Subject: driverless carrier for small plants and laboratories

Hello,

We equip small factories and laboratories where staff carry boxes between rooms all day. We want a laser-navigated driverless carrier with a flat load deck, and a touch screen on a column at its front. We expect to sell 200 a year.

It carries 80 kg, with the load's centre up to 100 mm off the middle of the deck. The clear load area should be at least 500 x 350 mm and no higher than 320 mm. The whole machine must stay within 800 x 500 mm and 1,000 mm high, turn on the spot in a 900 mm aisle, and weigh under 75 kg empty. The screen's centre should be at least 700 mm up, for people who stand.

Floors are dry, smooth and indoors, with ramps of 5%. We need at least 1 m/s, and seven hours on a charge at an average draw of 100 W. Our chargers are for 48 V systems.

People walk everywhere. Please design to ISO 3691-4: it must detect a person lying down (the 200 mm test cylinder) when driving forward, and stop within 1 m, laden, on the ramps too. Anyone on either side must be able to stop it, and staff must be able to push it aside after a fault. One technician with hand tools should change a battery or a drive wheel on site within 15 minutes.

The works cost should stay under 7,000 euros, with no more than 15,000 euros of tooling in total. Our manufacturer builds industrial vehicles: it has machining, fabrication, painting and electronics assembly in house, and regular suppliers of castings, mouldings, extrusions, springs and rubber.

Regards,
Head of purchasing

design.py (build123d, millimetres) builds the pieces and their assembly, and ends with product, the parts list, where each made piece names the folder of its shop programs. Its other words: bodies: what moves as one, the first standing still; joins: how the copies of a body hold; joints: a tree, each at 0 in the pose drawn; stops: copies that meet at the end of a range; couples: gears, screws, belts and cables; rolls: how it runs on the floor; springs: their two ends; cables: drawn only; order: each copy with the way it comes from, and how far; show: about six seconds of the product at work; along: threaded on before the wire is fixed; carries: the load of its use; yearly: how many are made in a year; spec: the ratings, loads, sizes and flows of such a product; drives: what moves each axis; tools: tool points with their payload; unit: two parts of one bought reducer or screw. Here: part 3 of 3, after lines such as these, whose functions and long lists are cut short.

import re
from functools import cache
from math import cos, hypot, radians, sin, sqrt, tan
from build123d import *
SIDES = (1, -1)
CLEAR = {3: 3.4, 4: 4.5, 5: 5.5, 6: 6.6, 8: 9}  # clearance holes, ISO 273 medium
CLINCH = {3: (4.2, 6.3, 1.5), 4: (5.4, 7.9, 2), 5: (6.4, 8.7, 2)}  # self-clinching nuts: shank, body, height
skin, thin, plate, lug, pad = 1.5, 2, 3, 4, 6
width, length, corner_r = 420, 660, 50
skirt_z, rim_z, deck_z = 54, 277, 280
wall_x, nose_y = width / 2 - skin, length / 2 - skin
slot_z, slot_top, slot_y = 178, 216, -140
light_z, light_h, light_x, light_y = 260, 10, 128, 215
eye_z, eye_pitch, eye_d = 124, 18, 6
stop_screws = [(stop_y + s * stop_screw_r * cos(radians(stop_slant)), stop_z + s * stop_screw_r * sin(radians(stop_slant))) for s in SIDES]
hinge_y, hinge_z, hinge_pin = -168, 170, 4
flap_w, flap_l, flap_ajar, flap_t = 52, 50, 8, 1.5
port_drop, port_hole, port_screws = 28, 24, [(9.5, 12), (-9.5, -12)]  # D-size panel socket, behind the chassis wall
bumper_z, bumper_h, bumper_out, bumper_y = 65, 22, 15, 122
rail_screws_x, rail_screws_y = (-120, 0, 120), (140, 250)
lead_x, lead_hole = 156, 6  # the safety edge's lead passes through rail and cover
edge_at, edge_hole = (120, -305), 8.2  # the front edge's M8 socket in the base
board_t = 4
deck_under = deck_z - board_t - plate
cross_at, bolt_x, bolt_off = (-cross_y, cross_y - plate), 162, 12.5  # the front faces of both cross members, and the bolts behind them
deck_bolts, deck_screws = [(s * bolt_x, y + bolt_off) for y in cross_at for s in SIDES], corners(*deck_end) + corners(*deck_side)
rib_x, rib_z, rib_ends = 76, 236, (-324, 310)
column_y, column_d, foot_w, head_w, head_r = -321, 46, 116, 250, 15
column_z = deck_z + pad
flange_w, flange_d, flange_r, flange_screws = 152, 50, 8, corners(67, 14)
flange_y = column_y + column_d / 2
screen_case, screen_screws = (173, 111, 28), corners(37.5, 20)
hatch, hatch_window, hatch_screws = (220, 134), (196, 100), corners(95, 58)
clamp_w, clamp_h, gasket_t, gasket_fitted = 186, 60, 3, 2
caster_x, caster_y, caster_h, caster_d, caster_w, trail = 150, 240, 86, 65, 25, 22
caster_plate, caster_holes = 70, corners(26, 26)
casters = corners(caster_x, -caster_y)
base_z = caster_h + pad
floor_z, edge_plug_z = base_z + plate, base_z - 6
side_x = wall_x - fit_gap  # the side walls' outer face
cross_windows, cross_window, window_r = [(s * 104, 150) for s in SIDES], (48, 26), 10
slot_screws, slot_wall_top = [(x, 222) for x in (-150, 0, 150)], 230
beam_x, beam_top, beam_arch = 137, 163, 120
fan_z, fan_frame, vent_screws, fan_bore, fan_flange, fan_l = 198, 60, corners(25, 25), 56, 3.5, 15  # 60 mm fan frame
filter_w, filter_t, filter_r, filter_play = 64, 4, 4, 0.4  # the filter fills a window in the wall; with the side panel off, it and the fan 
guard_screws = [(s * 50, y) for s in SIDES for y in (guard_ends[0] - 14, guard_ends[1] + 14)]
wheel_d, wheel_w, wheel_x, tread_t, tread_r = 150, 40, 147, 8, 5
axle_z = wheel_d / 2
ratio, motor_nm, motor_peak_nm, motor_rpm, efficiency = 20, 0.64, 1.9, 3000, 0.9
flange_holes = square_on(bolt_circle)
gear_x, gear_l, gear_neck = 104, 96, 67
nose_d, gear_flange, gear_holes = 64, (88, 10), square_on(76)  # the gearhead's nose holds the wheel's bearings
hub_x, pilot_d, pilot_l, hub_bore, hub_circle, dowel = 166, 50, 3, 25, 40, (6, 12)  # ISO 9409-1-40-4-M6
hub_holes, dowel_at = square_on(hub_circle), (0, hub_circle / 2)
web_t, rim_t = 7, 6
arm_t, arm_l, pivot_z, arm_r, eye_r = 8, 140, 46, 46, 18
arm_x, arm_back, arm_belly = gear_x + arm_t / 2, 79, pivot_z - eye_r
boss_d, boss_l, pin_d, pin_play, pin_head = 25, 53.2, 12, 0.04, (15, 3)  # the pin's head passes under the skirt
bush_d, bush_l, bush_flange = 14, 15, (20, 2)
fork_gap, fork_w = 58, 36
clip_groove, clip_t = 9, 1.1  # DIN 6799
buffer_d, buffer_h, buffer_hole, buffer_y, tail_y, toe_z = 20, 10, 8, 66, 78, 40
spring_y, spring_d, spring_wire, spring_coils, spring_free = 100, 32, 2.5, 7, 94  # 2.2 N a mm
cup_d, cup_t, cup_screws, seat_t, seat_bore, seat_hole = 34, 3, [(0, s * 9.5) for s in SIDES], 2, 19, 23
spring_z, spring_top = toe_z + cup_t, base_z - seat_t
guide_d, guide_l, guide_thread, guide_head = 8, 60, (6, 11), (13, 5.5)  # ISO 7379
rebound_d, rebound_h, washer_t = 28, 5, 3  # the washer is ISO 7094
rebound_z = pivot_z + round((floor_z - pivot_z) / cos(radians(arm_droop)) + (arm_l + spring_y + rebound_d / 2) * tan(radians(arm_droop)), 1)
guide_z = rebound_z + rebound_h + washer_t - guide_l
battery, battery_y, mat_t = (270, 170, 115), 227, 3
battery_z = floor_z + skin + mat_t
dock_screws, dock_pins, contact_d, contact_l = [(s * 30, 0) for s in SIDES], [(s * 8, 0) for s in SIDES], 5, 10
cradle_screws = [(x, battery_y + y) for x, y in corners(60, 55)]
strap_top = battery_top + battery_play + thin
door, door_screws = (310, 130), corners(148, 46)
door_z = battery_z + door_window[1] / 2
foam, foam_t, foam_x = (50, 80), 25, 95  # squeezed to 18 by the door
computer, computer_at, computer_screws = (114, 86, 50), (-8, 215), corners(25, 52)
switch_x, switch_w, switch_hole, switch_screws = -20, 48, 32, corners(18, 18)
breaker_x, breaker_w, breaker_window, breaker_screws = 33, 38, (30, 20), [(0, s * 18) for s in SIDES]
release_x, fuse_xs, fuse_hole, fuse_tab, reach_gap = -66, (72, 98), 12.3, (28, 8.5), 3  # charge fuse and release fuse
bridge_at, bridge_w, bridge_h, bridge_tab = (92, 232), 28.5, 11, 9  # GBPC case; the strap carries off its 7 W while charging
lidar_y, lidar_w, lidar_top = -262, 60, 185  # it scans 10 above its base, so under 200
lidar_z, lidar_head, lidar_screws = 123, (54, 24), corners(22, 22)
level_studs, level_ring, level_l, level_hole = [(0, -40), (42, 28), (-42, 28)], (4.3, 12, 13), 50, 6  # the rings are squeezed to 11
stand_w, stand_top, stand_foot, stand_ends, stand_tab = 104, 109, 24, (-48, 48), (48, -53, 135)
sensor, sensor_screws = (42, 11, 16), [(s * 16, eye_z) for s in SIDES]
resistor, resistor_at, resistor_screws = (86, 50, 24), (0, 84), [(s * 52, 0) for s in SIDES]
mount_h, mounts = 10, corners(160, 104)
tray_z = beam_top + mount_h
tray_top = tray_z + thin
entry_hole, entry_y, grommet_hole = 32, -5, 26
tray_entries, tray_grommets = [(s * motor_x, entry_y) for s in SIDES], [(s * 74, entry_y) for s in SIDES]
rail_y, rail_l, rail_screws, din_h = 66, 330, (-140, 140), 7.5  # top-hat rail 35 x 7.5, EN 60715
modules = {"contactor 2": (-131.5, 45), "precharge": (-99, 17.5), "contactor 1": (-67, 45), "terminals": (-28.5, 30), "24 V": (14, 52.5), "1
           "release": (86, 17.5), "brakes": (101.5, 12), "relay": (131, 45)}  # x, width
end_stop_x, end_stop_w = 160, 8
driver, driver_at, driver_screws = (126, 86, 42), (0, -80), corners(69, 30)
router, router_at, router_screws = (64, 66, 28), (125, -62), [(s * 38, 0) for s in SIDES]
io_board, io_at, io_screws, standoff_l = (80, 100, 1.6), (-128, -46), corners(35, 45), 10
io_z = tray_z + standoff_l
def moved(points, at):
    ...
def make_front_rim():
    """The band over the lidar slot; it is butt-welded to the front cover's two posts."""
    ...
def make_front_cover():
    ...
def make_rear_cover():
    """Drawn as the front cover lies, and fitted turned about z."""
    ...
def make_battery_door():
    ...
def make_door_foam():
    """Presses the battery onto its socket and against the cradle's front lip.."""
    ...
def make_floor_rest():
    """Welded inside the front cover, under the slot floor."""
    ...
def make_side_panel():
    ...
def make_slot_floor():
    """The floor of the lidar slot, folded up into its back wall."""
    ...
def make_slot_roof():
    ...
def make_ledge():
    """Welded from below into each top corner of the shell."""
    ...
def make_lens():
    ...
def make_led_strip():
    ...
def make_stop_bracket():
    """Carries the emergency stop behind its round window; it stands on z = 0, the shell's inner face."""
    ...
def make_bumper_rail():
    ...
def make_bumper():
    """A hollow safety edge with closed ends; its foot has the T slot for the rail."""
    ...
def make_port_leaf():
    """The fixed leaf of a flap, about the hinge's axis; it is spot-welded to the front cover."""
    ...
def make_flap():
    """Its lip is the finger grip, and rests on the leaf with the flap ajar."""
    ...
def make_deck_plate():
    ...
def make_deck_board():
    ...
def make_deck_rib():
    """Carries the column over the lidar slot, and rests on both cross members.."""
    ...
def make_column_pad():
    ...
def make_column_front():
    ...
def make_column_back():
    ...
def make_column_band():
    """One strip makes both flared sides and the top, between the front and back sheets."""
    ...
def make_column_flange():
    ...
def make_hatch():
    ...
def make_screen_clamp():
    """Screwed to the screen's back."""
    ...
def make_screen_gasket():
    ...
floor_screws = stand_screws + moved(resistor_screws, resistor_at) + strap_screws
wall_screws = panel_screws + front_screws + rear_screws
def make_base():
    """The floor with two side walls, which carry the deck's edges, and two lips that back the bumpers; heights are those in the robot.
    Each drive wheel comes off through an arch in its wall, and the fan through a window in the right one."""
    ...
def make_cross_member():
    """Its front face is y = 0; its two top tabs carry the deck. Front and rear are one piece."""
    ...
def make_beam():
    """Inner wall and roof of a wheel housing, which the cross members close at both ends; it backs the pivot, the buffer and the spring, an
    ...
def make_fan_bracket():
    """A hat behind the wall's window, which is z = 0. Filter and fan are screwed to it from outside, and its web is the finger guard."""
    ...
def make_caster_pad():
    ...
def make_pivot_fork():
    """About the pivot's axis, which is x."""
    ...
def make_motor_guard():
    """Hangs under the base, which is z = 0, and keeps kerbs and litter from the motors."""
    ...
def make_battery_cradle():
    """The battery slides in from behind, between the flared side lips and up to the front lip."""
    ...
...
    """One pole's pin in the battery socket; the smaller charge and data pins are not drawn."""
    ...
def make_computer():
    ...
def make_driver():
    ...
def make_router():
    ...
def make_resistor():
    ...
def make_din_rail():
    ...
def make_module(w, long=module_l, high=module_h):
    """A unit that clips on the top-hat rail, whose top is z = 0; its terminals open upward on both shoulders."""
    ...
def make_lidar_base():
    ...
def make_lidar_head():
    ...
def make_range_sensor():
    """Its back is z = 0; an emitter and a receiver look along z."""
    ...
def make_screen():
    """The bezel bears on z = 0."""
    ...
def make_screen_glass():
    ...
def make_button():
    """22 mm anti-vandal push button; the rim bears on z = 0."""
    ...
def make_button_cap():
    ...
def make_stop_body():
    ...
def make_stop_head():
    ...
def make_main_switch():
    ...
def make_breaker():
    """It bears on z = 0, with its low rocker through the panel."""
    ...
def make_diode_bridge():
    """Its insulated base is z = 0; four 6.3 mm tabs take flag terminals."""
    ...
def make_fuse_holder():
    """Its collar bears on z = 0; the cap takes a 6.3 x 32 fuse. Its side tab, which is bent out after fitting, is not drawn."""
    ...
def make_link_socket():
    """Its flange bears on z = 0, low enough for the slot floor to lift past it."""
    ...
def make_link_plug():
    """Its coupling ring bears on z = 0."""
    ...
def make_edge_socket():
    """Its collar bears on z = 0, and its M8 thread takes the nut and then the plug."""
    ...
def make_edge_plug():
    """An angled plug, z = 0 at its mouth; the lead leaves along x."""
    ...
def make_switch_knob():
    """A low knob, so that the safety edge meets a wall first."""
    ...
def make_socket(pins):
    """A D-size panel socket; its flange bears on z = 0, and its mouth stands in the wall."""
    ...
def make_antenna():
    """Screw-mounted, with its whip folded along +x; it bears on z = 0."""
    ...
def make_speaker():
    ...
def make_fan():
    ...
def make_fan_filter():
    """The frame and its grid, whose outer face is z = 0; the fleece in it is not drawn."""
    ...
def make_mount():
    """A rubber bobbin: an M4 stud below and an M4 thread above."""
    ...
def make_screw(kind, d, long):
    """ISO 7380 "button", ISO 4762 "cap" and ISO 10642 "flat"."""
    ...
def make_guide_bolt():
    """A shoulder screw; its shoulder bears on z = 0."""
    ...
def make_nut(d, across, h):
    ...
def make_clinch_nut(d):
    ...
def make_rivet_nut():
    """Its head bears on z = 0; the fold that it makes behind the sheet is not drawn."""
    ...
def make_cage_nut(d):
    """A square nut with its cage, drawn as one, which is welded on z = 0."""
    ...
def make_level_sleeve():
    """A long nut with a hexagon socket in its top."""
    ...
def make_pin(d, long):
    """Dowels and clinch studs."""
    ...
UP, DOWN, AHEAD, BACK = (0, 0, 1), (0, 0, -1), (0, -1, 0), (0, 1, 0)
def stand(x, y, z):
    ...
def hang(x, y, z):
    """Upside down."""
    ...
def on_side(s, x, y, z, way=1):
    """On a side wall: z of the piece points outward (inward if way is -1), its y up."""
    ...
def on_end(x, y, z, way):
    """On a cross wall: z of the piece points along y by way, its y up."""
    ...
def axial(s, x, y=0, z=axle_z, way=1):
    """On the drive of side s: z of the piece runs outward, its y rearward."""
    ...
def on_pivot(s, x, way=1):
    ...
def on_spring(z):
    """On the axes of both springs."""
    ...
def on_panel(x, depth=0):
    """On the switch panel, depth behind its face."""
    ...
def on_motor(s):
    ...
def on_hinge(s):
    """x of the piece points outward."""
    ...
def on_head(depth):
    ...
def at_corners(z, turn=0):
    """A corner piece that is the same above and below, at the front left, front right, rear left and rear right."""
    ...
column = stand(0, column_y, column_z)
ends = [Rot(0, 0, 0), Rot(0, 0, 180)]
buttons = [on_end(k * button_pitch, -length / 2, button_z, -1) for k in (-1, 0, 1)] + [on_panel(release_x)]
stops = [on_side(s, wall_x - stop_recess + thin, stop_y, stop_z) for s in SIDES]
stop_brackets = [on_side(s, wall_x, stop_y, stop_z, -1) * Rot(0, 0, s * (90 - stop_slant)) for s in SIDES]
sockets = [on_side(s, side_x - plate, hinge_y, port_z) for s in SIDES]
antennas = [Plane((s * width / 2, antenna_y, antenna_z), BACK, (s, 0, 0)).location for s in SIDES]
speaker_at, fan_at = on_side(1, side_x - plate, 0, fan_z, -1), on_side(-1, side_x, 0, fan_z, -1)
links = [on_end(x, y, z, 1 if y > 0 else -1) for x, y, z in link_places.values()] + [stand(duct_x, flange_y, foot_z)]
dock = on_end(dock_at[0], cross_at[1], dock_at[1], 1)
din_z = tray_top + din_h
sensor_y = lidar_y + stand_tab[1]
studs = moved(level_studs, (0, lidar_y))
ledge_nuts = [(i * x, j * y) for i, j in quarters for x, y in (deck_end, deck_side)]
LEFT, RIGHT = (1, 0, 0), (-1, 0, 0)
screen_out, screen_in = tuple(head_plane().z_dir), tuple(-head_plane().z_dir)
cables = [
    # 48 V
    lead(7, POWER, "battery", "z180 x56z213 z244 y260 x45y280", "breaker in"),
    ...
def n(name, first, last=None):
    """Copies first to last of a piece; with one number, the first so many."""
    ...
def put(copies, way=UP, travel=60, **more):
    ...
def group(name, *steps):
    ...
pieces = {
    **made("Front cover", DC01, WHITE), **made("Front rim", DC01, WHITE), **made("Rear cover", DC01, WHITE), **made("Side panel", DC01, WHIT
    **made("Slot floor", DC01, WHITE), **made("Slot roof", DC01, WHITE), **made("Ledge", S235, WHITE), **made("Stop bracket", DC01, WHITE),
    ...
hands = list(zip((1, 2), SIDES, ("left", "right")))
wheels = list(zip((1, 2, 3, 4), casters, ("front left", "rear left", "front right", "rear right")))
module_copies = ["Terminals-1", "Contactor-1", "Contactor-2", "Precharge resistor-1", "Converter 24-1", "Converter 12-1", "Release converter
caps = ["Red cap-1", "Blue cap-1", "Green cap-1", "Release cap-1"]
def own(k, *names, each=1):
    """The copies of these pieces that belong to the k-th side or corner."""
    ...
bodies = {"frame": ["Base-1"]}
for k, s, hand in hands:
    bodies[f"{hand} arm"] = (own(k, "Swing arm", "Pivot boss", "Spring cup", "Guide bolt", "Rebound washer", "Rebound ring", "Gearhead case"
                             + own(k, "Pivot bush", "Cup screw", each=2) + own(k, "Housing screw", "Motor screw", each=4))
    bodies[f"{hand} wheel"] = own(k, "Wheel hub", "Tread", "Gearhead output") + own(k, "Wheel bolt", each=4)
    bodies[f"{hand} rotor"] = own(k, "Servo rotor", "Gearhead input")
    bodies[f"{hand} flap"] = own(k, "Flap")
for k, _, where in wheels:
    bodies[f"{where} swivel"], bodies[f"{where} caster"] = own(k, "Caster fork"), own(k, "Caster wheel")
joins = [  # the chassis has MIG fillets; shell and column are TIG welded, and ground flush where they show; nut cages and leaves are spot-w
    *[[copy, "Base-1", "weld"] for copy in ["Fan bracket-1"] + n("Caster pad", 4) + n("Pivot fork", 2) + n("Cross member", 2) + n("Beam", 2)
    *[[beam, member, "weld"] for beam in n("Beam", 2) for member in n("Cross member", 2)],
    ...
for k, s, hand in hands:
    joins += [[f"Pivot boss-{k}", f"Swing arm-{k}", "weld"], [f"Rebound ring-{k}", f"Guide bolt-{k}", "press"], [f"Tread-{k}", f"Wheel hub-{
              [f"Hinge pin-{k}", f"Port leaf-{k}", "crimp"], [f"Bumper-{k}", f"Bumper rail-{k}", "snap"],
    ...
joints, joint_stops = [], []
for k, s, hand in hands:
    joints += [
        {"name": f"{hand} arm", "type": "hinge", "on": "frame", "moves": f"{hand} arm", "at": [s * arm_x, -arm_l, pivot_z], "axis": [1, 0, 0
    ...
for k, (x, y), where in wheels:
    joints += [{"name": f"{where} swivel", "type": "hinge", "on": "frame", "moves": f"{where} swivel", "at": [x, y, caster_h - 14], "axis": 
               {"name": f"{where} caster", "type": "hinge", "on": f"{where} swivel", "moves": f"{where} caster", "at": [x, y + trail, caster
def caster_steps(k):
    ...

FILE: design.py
def drive_steps(k, s, hand):
    """One side. The spring is bolted to the base between seat and cup; the arm gets its gearmotor on the bench, is pinned in and screwed to the cup; the wheel goes on through the arch."""
    out, inward = (s, 0, 0), (-s, 0, 0)
    return [
        group(f"{hand} drive", put(f"Swing arm-{k}"), put(f"Pivot boss-{k}", out), put(f"Pivot bush-{2 * k - 1}", out), put(f"Pivot bush-{2 * k}", inward),
              put(own(k, "Gearhead case", "Gearhead output", "Gearhead input"), inward, 100), put(own(k, "Housing screw", each=4), out, 90),
              put(own(k, "Servo stator", "Servo rotor", "Servo brake", "Servo encoder"), AHEAD), put(own(k, "Motor screw", each=4), AHEAD, 130)),
        group(f"{hand} guide", put(f"Guide bolt-{k}"), put(f"Rebound washer-{k}", DOWN, 80), put(f"Rebound ring-{k}", DOWN, 80)),
        put(own(k, "Buffer", "Spring seat"), DOWN), put(f"Spring-{k}", DOWN), put(f"Spring cup-{k}", DOWN), put(f"@{hand} guide", UP, 200),
        put(f"@{hand} drive", DOWN, 160), put(f"Pivot pin-{k}", out, 140), put(f"Pin clip-{k}", DOWN), put(own(k, "Cup screw", each=2), DOWN),
        group(f"{hand} wheel", put(f"Wheel hub-{k}"), {"put": [f"Tread-{k}"], "in_place": "poured"}),
        put(f"@{hand} wheel", out, 80), put(own(k, "Wheel bolt", each=4), out, 80), *caster_steps(2 * k - 1), *caster_steps(2 * k)]


def cover_steps(k, way):
    """What both end covers get on the bench: lights, then the bumper on its rail. way points out of that end."""
    inside, screws = (0, -way[1], 0), own(k, "Rail screw", each=7)
    return [*[put(copy, inside, path=[[-12 * s, 12 * inside[1], 0], [0, 0, -5], [0, 200 * inside[1], 0]])  # under the ledge's nuts
              for name in ("Lens", "LED strip") for s, copy in zip(SIDES, own(k, name, each=2))],
            put(f"Bumper rail-{k}", DOWN), put(screws[:3], inside), put(screws[3:5], (way[1], 0, 0)), put(screws[5:], (-way[1], 0, 0)),
            put(f"Lead bush-{k}", inside), put(f"Bumper-{k}", way, 240)]


order = [  # each weldment is coated before anything is screwed to it
    put("Base-1"), put(n("Floor nut", 14), DOWN), put(n("Guard nut", 4)),
    put(n("Speaker stud", 4), LEFT), put(n("Caster pad", 4) + n("Pivot fork", 2), DOWN),
    *[step for k, s, _ in hands for step in (group(f"beam {k}", put(f"Beam-{k}"), put(own(k, "Beam nut", each=2), DOWN)), put(f"@beam {k}", path=[[-40 * s, 0, 0], [0, 0, 200]]))],
    group("front member", put("Cross member-1"), put(n("Deck nut", 2), DOWN, 20), put(n("Slot nut", 3), BACK)), put("@front member", UP, 200),
    group("rear member", put("Cross member-2"), put(n("Deck nut", 3, 4), DOWN, 20)), put("@rear member", UP, 200),
    group("fan bracket", put("Fan bracket-1"), put(n("Fan nut", 4), LEFT)), put("@fan bracket", LEFT),
    put(n("Wall nut", 9), LEFT), put(n("Wall nut", 10, 18), RIGHT),
    *[step for hand in hands for step in drive_steps(*hand)],
    put("Motor guard-1", DOWN, 90), put(n("Guard screw", 4), DOWN, 90), put(n("Window trim", 2), AHEAD, 20),
    put("Speaker-1", RIGHT), put(n("Vent nut", 4), RIGHT),
    put("Service socket-1", RIGHT), put(n("Socket screw", 2), RIGHT), put("Charge socket-1", LEFT), put(n("Socket screw", 3, 4), LEFT),
    put("Edge socket-1"), put("Edge nut-1", DOWN), put(["Battery socket-1", *n("Battery contact", 2)], AHEAD), put(n("Dock screw", 2), BACK),
    put("Battery cradle-1", BACK, 220), put(n("Battery screw", 4), UP, 200), put("Battery mat-1", UP, 40),
    group("strap", put("Battery strap-1"), put(n("Computer stud", 4) + ["Bridge stud-1"], DOWN),
          *[put(unit, path=[[0, -17, 0], [0, 0, 80]]) for unit in (["Main switch-1", "Switch knob-1"], "Breaker-1")], put(n("Switch screw", 6), BACK),
          put(["Button-4", caps[3]], BACK), put("Panel nut-4", AHEAD), put(["Charge fuse-1", "Release fuse-1"], BACK), put(n("Fuse nut", 2), AHEAD),
          put("Diode bridge-1"), put("Bridge nut-1"), put("Computer-1"), put(n("Computer nut", 4), UP, 80)),  # the panel is wired before the computer goes on
    put("@strap", path=[[0, 5, 0], [0, 0, 200]]),
    group("lidar", put("Lidar plate-1"), put(["Lidar base-1", "Lidar head-1"]), put(n("Lidar screw", 4), DOWN)),
    group("lidar stand", put("Lidar stand-1"), put(n("Level stud", 3), DOWN), put("Range sensor-1", AHEAD), put(n("Sensor screw", 2), BACK, 120),
          put(n("Level ring", 3)), put("@lidar"), put(["Level nut-1", *n("Level sleeve", 2)], UP, 100)),
    put(["@lidar stand"], UP, 200), put("Brake resistor-1", UP, 200), put(n("Floor screw", 10), UP, 200),
    group("tray", put("Tray-1"), put(n("Tray nut", 8) + n("Standoff", 4), DOWN), put(n("Cable entry", 2) + n("Grommet", 2)), put(["Driver-1", "Router-1", "DIN rail-1", "IO board-1"]),
          put(n("Unit screw", 8), UP, 80), put(n("Board screw", 4)), put(module_copies)),
    put(n("Tray mount", 4), UP, 150), put("@tray", UP, 150), put(n("Tray screw", 4), UP, 150),
    put(n("Harness socket", 2), AHEAD), put(n("Panel nut", 7, 8), BACK, 30), put(n("Harness socket", 3, 4), BACK), put(n("Panel nut", 9, 10), AHEAD, 30), put(n("Edge trim", 2)),
    # the chassis harness is laid now; covers and column come wired to their plugs
    put("Slot floor-1", UP, 200, path=[[0, -1.8, 0], [0, 0, 37], [0, -250, 0]]), put(n("Slot screw", 3), AHEAD, 40),
    *[group(f"ledge {k}", put(f"Ledge-{k}"), put(own(k, "Ledge nut", each=2), DOWN)) for k in range(1, 5)],
    group("front", put("Front cover-1"), put("Floor rest-1", BACK), put("Port leaf-1", LEFT), put("Port leaf-2", RIGHT), put("Front rim-1"), put("Slot roof-1", UP, 80), put("@ledge 1"), put("@ledge 2"),
          *cover_steps(1, AHEAD), *[put([f"Button-{k}", caps[k - 1]], AHEAD) for k in (1, 2, 3)], put(n("Panel nut", 3), BACK)),
    put("@front", AHEAD, 260), put("Harness plug-1", AHEAD, 20), put("Edge plug-1", DOWN),
    *[group(f"stop {k}", put(f"Stop bracket-{k}"), put(own(k, "Bracket nut", each=2), (-s, 0, 0)), put(own(k, "Stop body", "Stop head"), (s, 0, 0), 70), put(f"Panel nut-{k + 4}", (-s, 0, 0))) for k, s, _ in hands],
    group("rear", put("Rear cover-1"), put(n("Door nut", 4), AHEAD), put("@ledge 3"), put("@ledge 4"), *cover_steps(2, BACK),
          *[step for k, s, _ in hands for step in (put(f"@stop {k}", (-s, 0, 0)), put(own(k, "Bracket screw", each=2), (s, 0, 0)), put(f"Antenna-{k}", (s, 0, 0)), put(f"Antenna nut-{k}", (-s, 0, 0)))]),
    put("@rear", BACK, 260), put(n("Harness plug", 3, 4), BACK, 20),
    put("Fan-1", RIGHT), put("Fan filter-1", RIGHT), put(n("Fan screw", 4), RIGHT),
    *[step for k, s, _ in hands for step in (put(f"Side panel-{k}", (s, 0, 0)), put(own(k, "Cover screw", each=9), (s, 0, 0)), put(f"Flap-{k}", (s, 0, 0)), put(f"Hinge pin-{k}", AHEAD, 80))],
    group("deck", put("Deck plate-1"), put("Column pad-1", DOWN), put(n("Deck rib", 2), DOWN), put("Deck board-1"), put("Harness socket-5"), put("Panel nut-11", DOWN)),
    put("Harness plug-2", AHEAD, 20), put("@deck"), put(n("Deck bolt", 4) + n("Deck screw", 8)),  # the deck is plugged in while it is held over its place
    group("column", put("Column back-1"), put(n("Hatch nut", 4), screen_out), put("Column band-1", AHEAD, 160), put("Column front-1", AHEAD, 160), put("Column flange-1", DOWN),
          put("Screen gasket-1", screen_out), put(["Screen-1", "Screen glass-1"], screen_out), put("Screen clamp-1", screen_in), put(n("Clamp screw", 4), screen_in), put("Hatch-1", screen_in), put(n("Hatch screw", 4), screen_in)),
    put("Harness plug-5"), put("@column"), put(n("Column screw", 4)),  # and so is the column
    put("Battery-1", BACK, 220), group("door", put("Battery door-1"), put(n("Door foam", 2), AHEAD)), put("@door", BACK), put(n("Door screw", 4), BACK),
]

product = {
    "name": "Laser-navigated carrier, 80 kg", "yearly": 200,
    "pieces": pieces, "bodies": bodies, "joins": joins, "joints": joints, "stops": joint_stops,
    "springs": [{"copy": f"Spring-{k}", "from": ["frame", [s * arm_x, spring_y, spring_top]], "to": [f"{hand} arm", [s * arm_x, spring_y, spring_z]]} for k, s, hand in hands],
    "couples": [{"follows": f"{hand} rotor", "drive": f"{hand} wheel", "ratio": ratio, "between": [f"Gearhead input-{k}", f"Gearhead output-{k}"], "unit": True} for k, s, hand in hands],
    "drives": [{"joint": f"{hand} wheel", "by": own(k, "Servo stator", "Servo rotor"), "rated": round(motor_nm * ratio * efficiency, 1), "peak": round(motor_peak_nm * ratio * efficiency),
                "speed": 6 * motor_rpm / ratio, "brake": True} for k, s, hand in hands],
    "rolls": {"along": list(AHEAD), "wheels": [[f"{hand} wheel", f"Tread-{k}"] for k, s, hand in hands] + [[f"{where} caster", f"Caster wheel-{k}"] for k, _, where in wheels]},
    "tools": [{"on": "Deck board-1", "at": [0, 25, deck_z], "payload_kg": 80}],
    "carries": [{"on": ["Deck board-1"], "newtons": 785}],
    "cables": cables, "order": order,
    "show": [{"light": True, "seconds": 0.5}, {"move": {"roll": 700}, "seconds": 2.2},
             {"move": {"roll": 600, **{f"{where} swivel": 180 for _, _, where in wheels}}, "seconds": 0.8}, {"move": {"roll": 0}, "seconds": 1.8}, {"move": {"left flap": 100, "right flap": 100}, "seconds": 0.8}],
    "spec": {"size": [width + 2 * bumper_out, length + 2 * bumper_out, None], "grams": 60000,
             "volts": 48, "watts": 100, "run_hours": 7},
}

if __name__ == "__main__":
    m3, nut4, (m4, m4x8, m4x12) = make_screw("button", 3, 6), make_clinch_nut(4), [make_screw("button", 4, long) for long in (6, 8, 12)]
    assembly = Compound(children=[
        stand(0, 0, 0) * make_base(),  # Base-1
        *[hang(x, y, base_z) * nut4 for x, y in floor_screws + cradle_screws],  # Floor nut
        *[stand(x, y, floor_z) * nut4 for x, y in guard_screws],  # Guard nut
        *[on_side(s, side_x, y, z) * make_rivet_nut() for s in SIDES for y, z in wall_screws],  # Wall nut
        *[stand(0, y, 0) * make_cross_member() for y in cross_at],  # Cross member
        *[end * make_beam() for end in ends],  # Beam
        *[hang(x, y, beam_top - plate) * nut4 for x, y in mounts],  # Beam nut
        *[on_end(x, cross_at[0] + plate, z, 1) * nut4 for x, z in slot_screws],  # Slot nut
        *[stand(x, y, caster_h) * make_caster_pad() for x, y in casters],  # Caster pad
        *[stand(s * arm_x, -arm_l, pivot_z) * make_pivot_fork() for s in SIDES],  # Pivot fork
        *[stand(s * arm_x, buffer_y, base_z) * make_buffer() for s in SIDES],  # Buffer

        *[hang(x, y, deck_under - plate) * make_cage_nut(5) for x, y in deck_bolts],  # Deck nut
        *[on_end(x, cross_at[0], z, 1) * make_window_trim() for x, z in cross_windows],  # Window trim
        *[stand(0, y, rib_z) * make_edge_trim() for y in cross_at],  # Edge trim
        *[stand(x, y, caster_h) * make_caster_plate() for x, y in casters],  # Caster plate
        *[stand(x, y, caster_h) * make_caster_fork() for x, y in casters],  # Caster fork
        *[on_side(1, x, y + trail, caster_d / 2) * make_caster_wheel() for x, y in casters],  # Caster wheel
        *[hang(x, y, caster_h - plate) * make_screw("cap", 6, 10) for at in casters for x, y in moved(caster_holes, at)],  # Caster screw
        stand(0, 0, base_z) * make_motor_guard(),  # Motor guard-1
        *[hang(x, y, base_z - thin) * m4x8 for x, y in guard_screws],  # Guard screw

        *[on_side(1, s * arm_x, 0, axle_z) * make_swing_arm() for s in SIDES],  # Swing arm
        *[on_pivot(s, arm_x) * make_pivot_boss() for s in SIDES],  # Pivot boss
        *[on_pivot(s, arm_x + way * boss_l / 2, way) * make_bush(pin_d, bush_d + 0.04, bush_l, *bush_flange) for s in SIDES for way in SIDES],  # Pivot bush
        *[on_pivot(s, arm_x + fork_gap / 2 + lug) * make_pivot_pin() for s in SIDES],  # Pivot pin
        *[on_pivot(s, arm_x + fork_gap / 2 + lug - pin_grip - clip_t) * Rot(0, 0, 90 + 90 * s) * make_e_clip() for s in SIDES],  # Pin clip
        *[at * make_spring_cup() for at in on_spring(toe_z)],  # Spring cup
        *[at * hang(x, y, 0) * make_screw("button", 4, 20) for at in on_spring(arm_belly) for x, y in cup_screws],  # Cup screw
        *[at * make_spring() for at in on_spring(spring_z)],  # Spring
        *[at * make_spring_seat() for at in on_spring(base_z)],  # Spring seat
        *[at * make_guide_bolt() for at in on_spring(guide_z)],  # Guide bolt
        *[at * make_ring(guide_d - 0.4, rebound_d, rebound_h) for at in on_spring(rebound_z)],  # Rebound ring
        *[at * make_ring(CLEAR[guide_d], rebound_d, washer_t) for at in on_spring(rebound_z + rebound_h)],  # Rebound washer
        *[axial(s, gear_x) * make_gearhead_case() for s in SIDES],  # Gearhead case
        *[axial(s, gear_x) * make_gearhead_output() for s in SIDES],  # Gearhead output
        *[on_motor(s) * make_gearhead_input() for s in SIDES],  # Gearhead input
        *[on_motor(s) * make_servo_stator() for s in SIDES],  # Servo stator
        *[on_motor(s) * make_servo_rotor() for s in SIDES],  # Servo rotor
        *[on_motor(s) * make_servo_brake() for s in SIDES],  # Servo brake
        *[on_motor(s) * make_servo_encoder() for s in SIDES],  # Servo encoder
        *[on_motor(s) * hang(x, y, -7) * make_screw("cap", 5, 16) for s in SIDES for x, y in flange_holes],  # Motor screw
        *[axial(s, gear_x + arm_t) * Pos(p) * make_screw("cap", 5, 16) for s in SIDES for p in gear_holes],  # Housing screw
        *[axial(s, wheel_x) * make_wheel_hub() for s in SIDES],  # Wheel hub
        *[axial(s, wheel_x) * make_tread() for s in SIDES],  # Tread
        *[axial(s, hub_x + web_t) * Pos(p) * make_screw("cap", 6, 16) for s in SIDES for p in hub_holes],  # Wheel bolt

        stand(0, battery_y, floor_z) * make_battery_cradle(),  # Battery cradle-1
        stand(0, battery_y, floor_z + skin) * make_battery_mat(),  # Battery mat-1
        stand(0, battery_y, battery_z) * make_battery(),  # Battery-1
        *[stand(x, y, floor_z + skin) * m4x8 for x, y in cradle_screws],  # Battery screw
        dock * make_battery_socket(),  # Battery socket-1
        *[dock * Pos(p) * make_battery_contact() for p in dock_pins],  # Battery contact
        *[dock * stand(x, y, plate) * m4x8 for x, y in dock_screws],  # Dock screw
        stand(0, 0, floor_z) * make_battery_strap(),  # Battery strap-1
        stand(*computer_at, strap_top) * ends[1] * make_computer(),  # Computer-1
        *[stand(x, y, strap_top - thin) * make_pin(4, 12) for x, y in moved(computer_screws, computer_at)],  # Computer stud
        *[stand(x, y, strap_top + 2) * make_nut(4, 7, 5) for x, y in moved(computer_screws, computer_at)],  # Computer nut
        on_panel(switch_x, thin) * make_main_switch(),  # Main switch-1
        on_panel(switch_x, thin) * make_switch_knob(),  # Switch knob-1
        on_panel(breaker_x, thin) * make_breaker(),  # Breaker-1
        *[on_panel(x) * Pos(p) * make_screw("button", 4, 10) for x, screws in ((switch_x, switch_screws), (breaker_x, breaker_screws)) for p in screws],  # Switch screw
        on_panel(fuse_xs[0]) * make_fuse_holder(),  # Charge fuse-1
        on_panel(fuse_xs[1]) * make_fuse_holder(),  # Release fuse-1
        *[on_panel(x) * hang(0, 0, -thin) * make_nut(12, 15, 3) for x in fuse_xs],  # Fuse nut
        stand(*bridge_at, strap_top) * make_diode_bridge(),  # Diode bridge-1
        stand(*bridge_at, strap_top - thin) * make_pin(5, 20),  # Bridge stud-1
        stand(*bridge_at, strap_top + bridge_h) * make_nut(5, 8, 6),  # Bridge nut-1
        stand(0, lidar_y, floor_z) * make_lidar_stand(),  # Lidar stand-1
        *[stand(x, y, stand_top - thin) * make_pin(4, 22) for x, y in studs],  # Level stud
        *[stand(x, y, (stand_top + lidar_z - plate - level_ring[2]) / 2) * make_ring(*level_ring) for x, y in studs],  # Level ring
        stand(*studs[0], lidar_z) * make_nut(4, 7, 5),  # Level nut-1
        *[stand(x, y, lidar_z) * make_level_sleeve() for x, y in studs[1:]],  # Level sleeve
        stand(0, lidar_y, lidar_z - plate / 2) * make_lidar_plate(),  # Lidar plate-1
        stand(0, lidar_y, lidar_z) * make_lidar_base(),  # Lidar base-1
        stand(0, lidar_y, lidar_top) * make_lidar_head(),  # Lidar head-1
        *[hang(x, lidar_y + y, lidar_z - plate) * make_screw("button", 3, 8) for x, y in lidar_screws],  # Lidar screw
        on_end(0, sensor_y, eye_z, -1) * make_range_sensor(),  # Range sensor-1
        *[on_end(x, sensor_y + thin, z, 1) * make_screw("button", 3, 8) for x, z in sensor_screws],  # Sensor screw
        stand(*resistor_at, floor_z) * ends[1] * make_resistor(),  # Brake resistor-1
        *[stand(x, y, floor_z + thin) * m4x8 for x, y in floor_screws],  # Floor screw
        speaker_at * make_speaker(),  # Speaker-1
        *[speaker_at * stand(x, y, -plate) * make_pin(4, 12) for x, y in vent_screws],  # Speaker stud
        *[speaker_at * stand(x, y, fan_flange) * make_nut(4, 7, 5) for x, y in vent_screws],  # Vent nut
        fan_at * stand(0, 0, plate) * make_fan_bracket(),  # Fan bracket-1
        *[fan_at * stand(x, y, filter_t + fan_l + thin) * nut4 for x, y in vent_screws],  # Fan nut
        fan_at * stand(0, 0, filter_t) * make_fan(),  # Fan-1
        fan_at * make_fan_filter(),  # Fan filter-1
        *[fan_at * hang(x, y, 0) * make_screw("flat", 4, 25) for x, y in vent_screws],  # Fan screw
        *[at * make_link_socket() for at in links],  # Harness socket
        *[at * stand(0, 0, 1.5) * make_link_plug() for at in links],  # Harness plug
        stand(*edge_at, floor_z) * make_edge_socket(),  # Edge socket-1
        hang(*edge_at, base_z) * make_nut(8, 11, 3),  # Edge nut-1
        stand(*edge_at, edge_plug_z) * make_edge_plug(),  # Edge plug-1

        *[stand(x, y, beam_top) * make_mount() for x, y in mounts],  # Tray mount
        stand(0, 0, tray_z) * make_tray(),  # Tray-1
        *[stand(x, y, tray_top) * m4 for x, y in mounts],  # Tray screw
        *[hang(x, y, tray_z) * nut4 for x, y in tray_nuts],  # Tray nut
        *[stand(x, y, tray_z) * make_cable_entry() for x, y in tray_entries],  # Cable entry
        *[stand(x, y, tray_z) * make_grommet(grommet_hole, thin) for x, y in tray_grommets],  # Grommet
        *[stand(x, y, tray_z) * make_ring(3, CLINCH[3][0], standoff_l) for x, y in moved(io_screws, io_at)],  # Standoff
        stand(*io_at, io_z) * make_io_board(),  # IO board-1
        *[stand(x, y, io_z + io_board[2]) * m3 for x, y in moved(io_screws, io_at)],  # Board screw
        stand(*driver_at, tray_top) * make_driver(),  # Driver-1
        stand(*router_at, tray_top) * make_router(),  # Router-1
        stand(0, rail_y, tray_top) * make_din_rail(),  # DIN rail-1
        *[stand(x, y, tray_top + (1 if y == rail_y else 2)) * m4 for x, y in tray_nuts],  # Unit screw
        stand(modules["precharge"][0], rail_y, din_z) * make_module(modules["precharge"][1]),  # Precharge resistor-1
        stand(modules["release"][0], rail_y, din_z) * make_module(modules["release"][1], high=50),  # Release converter-1
        stand(modules["brakes"][0], rail_y, din_z) * make_module(modules["brakes"][1], high=42),  # Brake terminals-1
        stand(modules["terminals"][0], rail_y, din_z) * make_module(modules["terminals"][1], high=42),  # Terminals-1
        *[stand(modules[k][0], rail_y, din_z) * make_module(modules[k][1]) for k in ("contactor 1", "contactor 2")],  # Contactor
        stand(modules["24 V"][0], rail_y, din_z) * make_module(modules["24 V"][1], high=50),  # Converter 24-1
        stand(modules["12 V"][0], rail_y, din_z) * make_module(modules["12 V"][1], high=50),  # Converter 12-1
        stand(modules["relay"][0], rail_y, din_z) * make_module(modules["relay"][1], high=70),  # Safety relay-1
        *[stand(s * end_stop_x, rail_y, din_z) * make_module(end_stop_w, 46, 40) for s in SIDES],  # End stop

        stand(0, 0, slot_z - skin) * make_slot_floor(),  # Slot floor-1
        *[on_end(x, slot_y, z, -1) * m4x8 for x, z in slot_screws],  # Slot screw
        ends[0] * make_front_cover(),  # Front cover-1
        ends[0] * make_front_rim(),  # Front rim-1
        ends[1] * make_rear_cover(),  # Rear cover-1
        *[on_end(x, nose_y, door_z + z, -1) * nut4 for x, z in door_screws],  # Door nut
        on_end(0, length / 2, door_z, 1) * make_battery_door(),  # Battery door-1
        *[on_end(s * foam_x, length / 2, door_z, -1) * make_door_foam() for s in SIDES],  # Door foam
        *[on_end(x, length / 2 + thin, door_z + z, 1) * m4x12 for x, z in door_screws],  # Door screw
        stand(0, -nose_y, slot_z - skin - plate) * make_floor_rest(),  # Floor rest-1
        stand(0, 0, slot_top) * make_slot_roof(),  # Slot roof-1
        *[at * make_ledge() for at in at_corners(deck_under - plate / 2, 180)],  # Ledge
        *[hang(x, y, deck_under - plate) * make_cage_nut(4) for x, y in ledge_nuts],  # Ledge nut
        *[at * make_lens() for at in at_corners(light_z)],  # Lens
        *[at * make_led_strip() for at in at_corners(light_z)],  # LED strip
        *[on_side(s, wall_x, 0, 0) * make_side_panel() for s in SIDES],  # Side panel
        *[on_side(s, width / 2, y, z) * m4x12 for s in SIDES for y, z in wall_screws],  # Cover screw
        *[end * stand(0, 0, bumper_z) * make_bumper_rail() for end in ends],  # Bumper rail
        *[end * stand(0, 0, bumper_z) * make_bumper() for end in ends],  # Bumper
        *[end * at * m4 for end in ends for at in [on_end(x, -nose_y, bumper_z, 1) for x in rail_screws_x] + [on_side(s, wall_x, -y, bumper_z, -1) for s in SIDES for y in rail_screws_y]],  # Rail screw
        *[end * on_end(lead_x, -nose_y, bumper_z, 1) * make_bush(4, lead_hole + 0.4, 7, 9, 1) for end in ends],  # Lead bush
        *[at * make_button() for at in buttons],  # Button
        buttons[0] * make_button_cap(),  # Red cap-1
        buttons[1] * make_button_cap(),  # Blue cap-1
        buttons[2] * make_button_cap(),  # Green cap-1
        buttons[3] * make_button_cap(),  # Release cap-1
        *[at * make_stop_bracket() for at in stop_brackets],  # Stop bracket
        *[on_side(s, wall_x - thin, y, z, -1) * make_clinch_nut(3) for s in SIDES for y, z in stop_screws],  # Bracket nut
        *[on_side(s, width / 2, y, z) * m3 for s in SIDES for y, z in stop_screws],  # Bracket screw
        *[at * make_stop_body() for at in stops],  # Stop body
        *[at * make_stop_head() for at in stops],  # Stop head
        *[at * hang(0, 0, -t) * make_nut(22, 25, 3) for t, places in ((skin, buttons[:3]), (thin, buttons[3:] + stops), (plate, links)) for at in places],  # Panel nut
        *[at * make_antenna() for at in antennas],  # Antenna
        *[at * hang(0, 0, -skin) * make_nut(6, 10, 3) for at in antennas],  # Antenna nut
        *[on_hinge(s) * make_port_leaf() for s in SIDES],  # Port leaf
        *[on_hinge(s) * Rot(0, -flap_ajar, 0) * make_flap() for s in SIDES],  # Flap
        *[on_hinge(s) * on_end(0, -27.5, 0, 1) * make_pin(hinge_pin, 55) for s in SIDES],  # Hinge pin
        sockets[0] * make_socket(0),  # Service socket-1
        sockets[1] * make_socket(2),  # Charge socket-1
        *[at * hang(x, y, -2) * make_screw("button", 3, 5) for at in sockets for x, y in port_screws],  # Socket screw

        stand(0, 0, deck_under) * make_deck_plate(),  # Deck plate-1
        stand(0, 0, deck_z - board_t) * make_deck_board(),  # Deck board-1
        *[stand(s * (rib_x + plate / 2), 0, deck_under) * make_deck_rib() for s in SIDES],  # Deck rib
        stand(0, flange_y, deck_under - pad) * make_column_pad(),  # Column pad-1
        *[stand(x, y, deck_z) * make_screw("flat", 5, 16) for x, y in deck_bolts],  # Deck bolt
        *[stand(x, y, deck_z) * make_screw("flat", 4, 16) for x, y in deck_screws],  # Deck screw
        stand(0, flange_y, deck_z) * make_column_flange(),  # Column flange-1
        *[stand(x, flange_y + y, column_z) * make_screw("button", 6, 20) for x, y in flange_screws],  # Column screw
        column * make_column_front(),  # Column front-1
        column * make_column_band(),  # Column band-1
        column * make_column_back(),  # Column back-1
        on_head(0) * make_screen_gasket(),  # Screen gasket-1
        on_head(-gasket_fitted) * make_screen(),  # Screen-1
        on_head(-gasket_fitted) * make_screen_glass(),  # Screen glass-1
        on_head(screen_case[2] - gasket_fitted) * make_screen_clamp(),  # Screen clamp-1
        *[on_head(screen_case[2] - gasket_fitted + thin) * hang(x, y, 0) * make_screw("button", 4, 10) for x, y in screen_screws],  # Clamp screw
        *[on_head(column_d - skin) * stand(x, y, 0) * make_clinch_nut(3) for x, y in hatch_screws],  # Hatch nut
        on_head(column_d + skin) * make_hatch(),  # Hatch-1
        *[on_head(column_d + skin) * hang(x, y, 0) * m3 for x, y in hatch_screws],  # Hatch screw
    ])
